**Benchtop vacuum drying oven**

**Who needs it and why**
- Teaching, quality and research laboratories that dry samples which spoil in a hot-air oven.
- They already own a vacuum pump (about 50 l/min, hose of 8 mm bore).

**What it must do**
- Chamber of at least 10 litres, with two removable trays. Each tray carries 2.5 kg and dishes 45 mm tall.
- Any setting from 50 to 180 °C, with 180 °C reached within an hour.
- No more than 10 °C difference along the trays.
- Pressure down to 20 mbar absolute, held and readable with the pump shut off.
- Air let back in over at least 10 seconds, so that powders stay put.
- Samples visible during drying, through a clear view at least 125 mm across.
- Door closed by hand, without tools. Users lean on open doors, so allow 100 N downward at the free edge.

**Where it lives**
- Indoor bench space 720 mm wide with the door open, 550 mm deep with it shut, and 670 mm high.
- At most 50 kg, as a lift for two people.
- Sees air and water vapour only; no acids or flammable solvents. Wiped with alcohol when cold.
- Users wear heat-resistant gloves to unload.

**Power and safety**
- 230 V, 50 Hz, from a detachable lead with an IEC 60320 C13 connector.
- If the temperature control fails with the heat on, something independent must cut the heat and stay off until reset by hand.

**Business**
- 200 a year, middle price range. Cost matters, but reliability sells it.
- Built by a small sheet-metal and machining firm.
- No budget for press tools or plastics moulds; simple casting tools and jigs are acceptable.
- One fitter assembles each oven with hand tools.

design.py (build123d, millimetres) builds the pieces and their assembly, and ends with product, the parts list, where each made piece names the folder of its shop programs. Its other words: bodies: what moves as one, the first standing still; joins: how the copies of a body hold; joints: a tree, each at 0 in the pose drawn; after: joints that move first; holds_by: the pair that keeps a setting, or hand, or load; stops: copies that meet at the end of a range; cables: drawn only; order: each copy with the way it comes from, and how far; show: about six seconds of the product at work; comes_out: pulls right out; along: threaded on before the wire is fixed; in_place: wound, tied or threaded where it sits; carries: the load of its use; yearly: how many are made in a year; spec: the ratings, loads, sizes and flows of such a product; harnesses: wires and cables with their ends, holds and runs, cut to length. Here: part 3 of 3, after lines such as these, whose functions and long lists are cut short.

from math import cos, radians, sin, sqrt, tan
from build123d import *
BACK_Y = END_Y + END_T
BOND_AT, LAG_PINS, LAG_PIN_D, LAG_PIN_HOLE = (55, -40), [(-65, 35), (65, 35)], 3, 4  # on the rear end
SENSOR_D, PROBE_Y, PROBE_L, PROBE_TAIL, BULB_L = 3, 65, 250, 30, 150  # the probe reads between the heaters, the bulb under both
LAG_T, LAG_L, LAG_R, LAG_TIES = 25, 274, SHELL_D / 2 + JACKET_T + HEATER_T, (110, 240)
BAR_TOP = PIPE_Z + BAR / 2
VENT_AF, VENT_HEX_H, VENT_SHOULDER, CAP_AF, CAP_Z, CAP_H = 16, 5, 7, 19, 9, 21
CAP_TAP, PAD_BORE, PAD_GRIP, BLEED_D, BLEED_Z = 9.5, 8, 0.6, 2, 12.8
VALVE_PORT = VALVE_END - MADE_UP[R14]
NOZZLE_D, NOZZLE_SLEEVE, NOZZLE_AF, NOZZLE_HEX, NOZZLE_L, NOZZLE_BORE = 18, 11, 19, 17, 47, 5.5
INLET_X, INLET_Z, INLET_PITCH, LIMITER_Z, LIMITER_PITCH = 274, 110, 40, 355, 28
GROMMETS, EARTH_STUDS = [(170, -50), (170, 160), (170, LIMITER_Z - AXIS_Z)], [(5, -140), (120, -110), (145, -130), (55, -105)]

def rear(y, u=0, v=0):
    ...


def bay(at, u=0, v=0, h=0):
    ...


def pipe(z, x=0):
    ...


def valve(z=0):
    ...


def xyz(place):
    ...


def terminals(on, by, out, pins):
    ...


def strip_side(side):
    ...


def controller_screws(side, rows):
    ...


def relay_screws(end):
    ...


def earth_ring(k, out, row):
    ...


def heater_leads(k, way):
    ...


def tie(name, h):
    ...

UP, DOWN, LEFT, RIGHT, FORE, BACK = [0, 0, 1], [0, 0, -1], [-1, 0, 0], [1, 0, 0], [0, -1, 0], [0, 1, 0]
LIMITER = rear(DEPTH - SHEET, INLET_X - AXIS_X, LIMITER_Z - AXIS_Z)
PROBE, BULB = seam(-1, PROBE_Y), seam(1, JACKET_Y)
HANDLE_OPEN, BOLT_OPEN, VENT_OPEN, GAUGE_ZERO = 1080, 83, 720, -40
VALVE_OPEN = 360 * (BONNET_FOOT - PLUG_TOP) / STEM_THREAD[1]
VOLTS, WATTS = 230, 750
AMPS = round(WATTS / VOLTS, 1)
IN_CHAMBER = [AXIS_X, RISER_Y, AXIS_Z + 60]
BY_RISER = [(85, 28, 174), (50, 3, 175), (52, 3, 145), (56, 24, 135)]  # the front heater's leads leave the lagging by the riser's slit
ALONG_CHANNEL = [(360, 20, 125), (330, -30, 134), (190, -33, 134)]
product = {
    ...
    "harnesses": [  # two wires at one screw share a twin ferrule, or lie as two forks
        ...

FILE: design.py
        {"name": "Heating", "after": "Lagging clip-1",
         "ends": {"strip": strip_side(1), "relay": relay_screws(-1), "front": heater_leads(1, 1), "back": heater_leads(2, -1),
                  "limiter": terminals("Limiter-1", "spade 6.3", FORE, {name: LIMITER * Pos(0, s * LIMITER_PITCH / 2, -38) for name, s in (("1", -1), ("2", 1))}),
                  "earth": earth_ring(2, FORE, RIGHT), "bond": earth_ring(5, LEFT, BACK)},
         "holds": {**tie("heater", 4.5), "branch": {"at": xyz(bay(GROMMETS[0], h=-25)), "along": LEFT},
                   "lagging": {"by": "tape", "on": "Outer lagging-1", "at": xyz(rear(180) * Rot(0, 0, 12) * Pos(0, LAG_R + 2 * LAG_T + 2.5)), "along": FORE}},
         "runs": [["strip", 70, "heater", 100, xyz(bay(GROMMETS[0], -12, 0, 22)), xyz(bay(GROMMETS[0])), "branch"],
                  ["relay", 130, "heater"], ["earth", 85, "heater"], ["limiter", 250, "heater"],
                  ["branch", 410, xyz(rear(BACK_Y + 62, 80, 145)), "lagging"],
                  {"via": ["lagging", 210, *[xyz(rear(*point)) for point in BY_RISER], "front"], "dressed": True},
                  {"via": ["branch", 500, *[xyz(rear(*point)) for point in ALONG_CHANNEL], "back"], "dressed": True},
                  ["branch", 240, xyz(rear(BACK_Y + 60, BOND_AT[0] - 15, BOND_AT[1])), "bond"]],
         "wires": [["L1", "strip.1", "limiter.1", "1 mm2 brown", AMPS], ["L2", "limiter.2", "relay.1", "1 mm2 red", AMPS],
                   ["HEAT", "relay.2", "strip.3", "1 mm2 black", AMPS / 2], ["PE", "earth.1", "bond.1", "1 mm2 PTFE green-yellow"],
                   ["HEAT", "relay.2", "front.H", "1 mm2 PTFE black", AMPS / 2], ["N1", "strip.2", "front.N", "1 mm2 PTFE blue", AMPS / 2],
                   ["HEAT", "strip.3", "back.H", "1 mm2 PTFE black", AMPS / 2], ["N1", "strip.2", "back.N", "1 mm2 PTFE blue", AMPS / 2]]},
        {"name": "Signals", "after": "Lagging clip-1",
         "ends": {"controller": controller_screws(-1, range(1, 6)), "relay": relay_screws(1),
                  "probe": {"on": "Probe-1", "by": "lead", "at": xyz(PROBE * Pos(0, 0, PROBE_L + PROBE_TAIL)), "out": BACK, "row": UP, "pitch": 1.6}},
         "holds": {**tie("sensor", 2.5), **tie("signal", 3)},
         "runs": [["probe", 355, xyz(bay(GROMMETS[1], h=-20)), xyz(bay(GROMMETS[1], h=12)), "sensor", 115, "signal", 170, "controller"], ["relay", 110, "signal"]],
         "wires": [["RTD A", "probe.1", "controller.1", "AWG24 PTFE white", 0.001], ["RTD B", "probe.2", "controller.2", "AWG24 PTFE red", 0.001],
                   ["RTD C", "probe.3", "controller.3", "AWG24 PTFE red", 0.001],
                   ["DRIVE+", "controller.4", "relay.1", "0.5 mm2 orange", 0.012], ["DRIVE-", "controller.5", "relay.2", "0.5 mm2 grey", 0.012]]},
        {"name": "Cover earth", "after": "Lagging clip-1",
         "ends": {"earth": earth_ring(3, UP, RIGHT), "cover": earth_ring(6, DOWN, FORE)},
         "runs": [["earth", 220, "cover"]], "wires": [["PE", "earth.1", "cover.1", "1 mm2 green-yellow"]]},
        {"name": "Side cover earth", "after": "Lagging clip-1",
         "ends": {"earth": earth_ring(4, FORE, RIGHT), "cover": earth_ring(7, FORE, LEFT)},
         "runs": [["earth", 280, "cover"]], "wires": [["PE", "earth.1", "cover.1", "1 mm2 green-yellow"]]},
    ],
    "spec": {
        "volts": VOLTS, "watts": WATTS, "range_c": [50, 200], "mbar": 13, "hot": {"Band heater-1": 230, "Band heater-2": 230},
        "vacuum": ["Shell-1", "Flange-1", "Rear end-1", "Door-1", "Window-1", "Riser socket-1",
                   "Riser-1", "Manifold-1", "Vent body-1", "Valve body-1", "Bonnet-1", "Nozzle-1"],
        "mates": [["Manifold-1", "Rp1/8"], ["Manifold-1", "Rp1/4"], ["Valve body-1", "R1/4"]],
        "flows": [{"of": "air", "bar": -1, "in": IN_CHAMBER, "out": xyz(valve() * Pos(VALVE_PORT + NOZZLE_L - 2, 0)),
                   "open": {"valve": VALVE_OPEN}, "shut": {"valve": 0}, "bore": 4},
                  {"of": "air", "bar": -1, "in": xyz(pipe(BAR_TOP + CAP_Z + BLEED_Z) * Pos(0, CAP_AF / 2 - 1)), "out": IN_CHAMBER,
                   "open": {"vent": VENT_OPEN}, "shut": {"vent": 0}, "bore": 1.5}],
        "loads": [{"in": "Shell-1", "bar": -1}, {"joint": "handle", "newton_metres": 7}, {"on": "Handwheel-1", "newtons": 100, "way": BACK}],
    },
    "carries": [{"on": ["Upper tray-1"], "newtons": 30}, {"on": ["Lower tray-1"], "newtons": 30}],
}
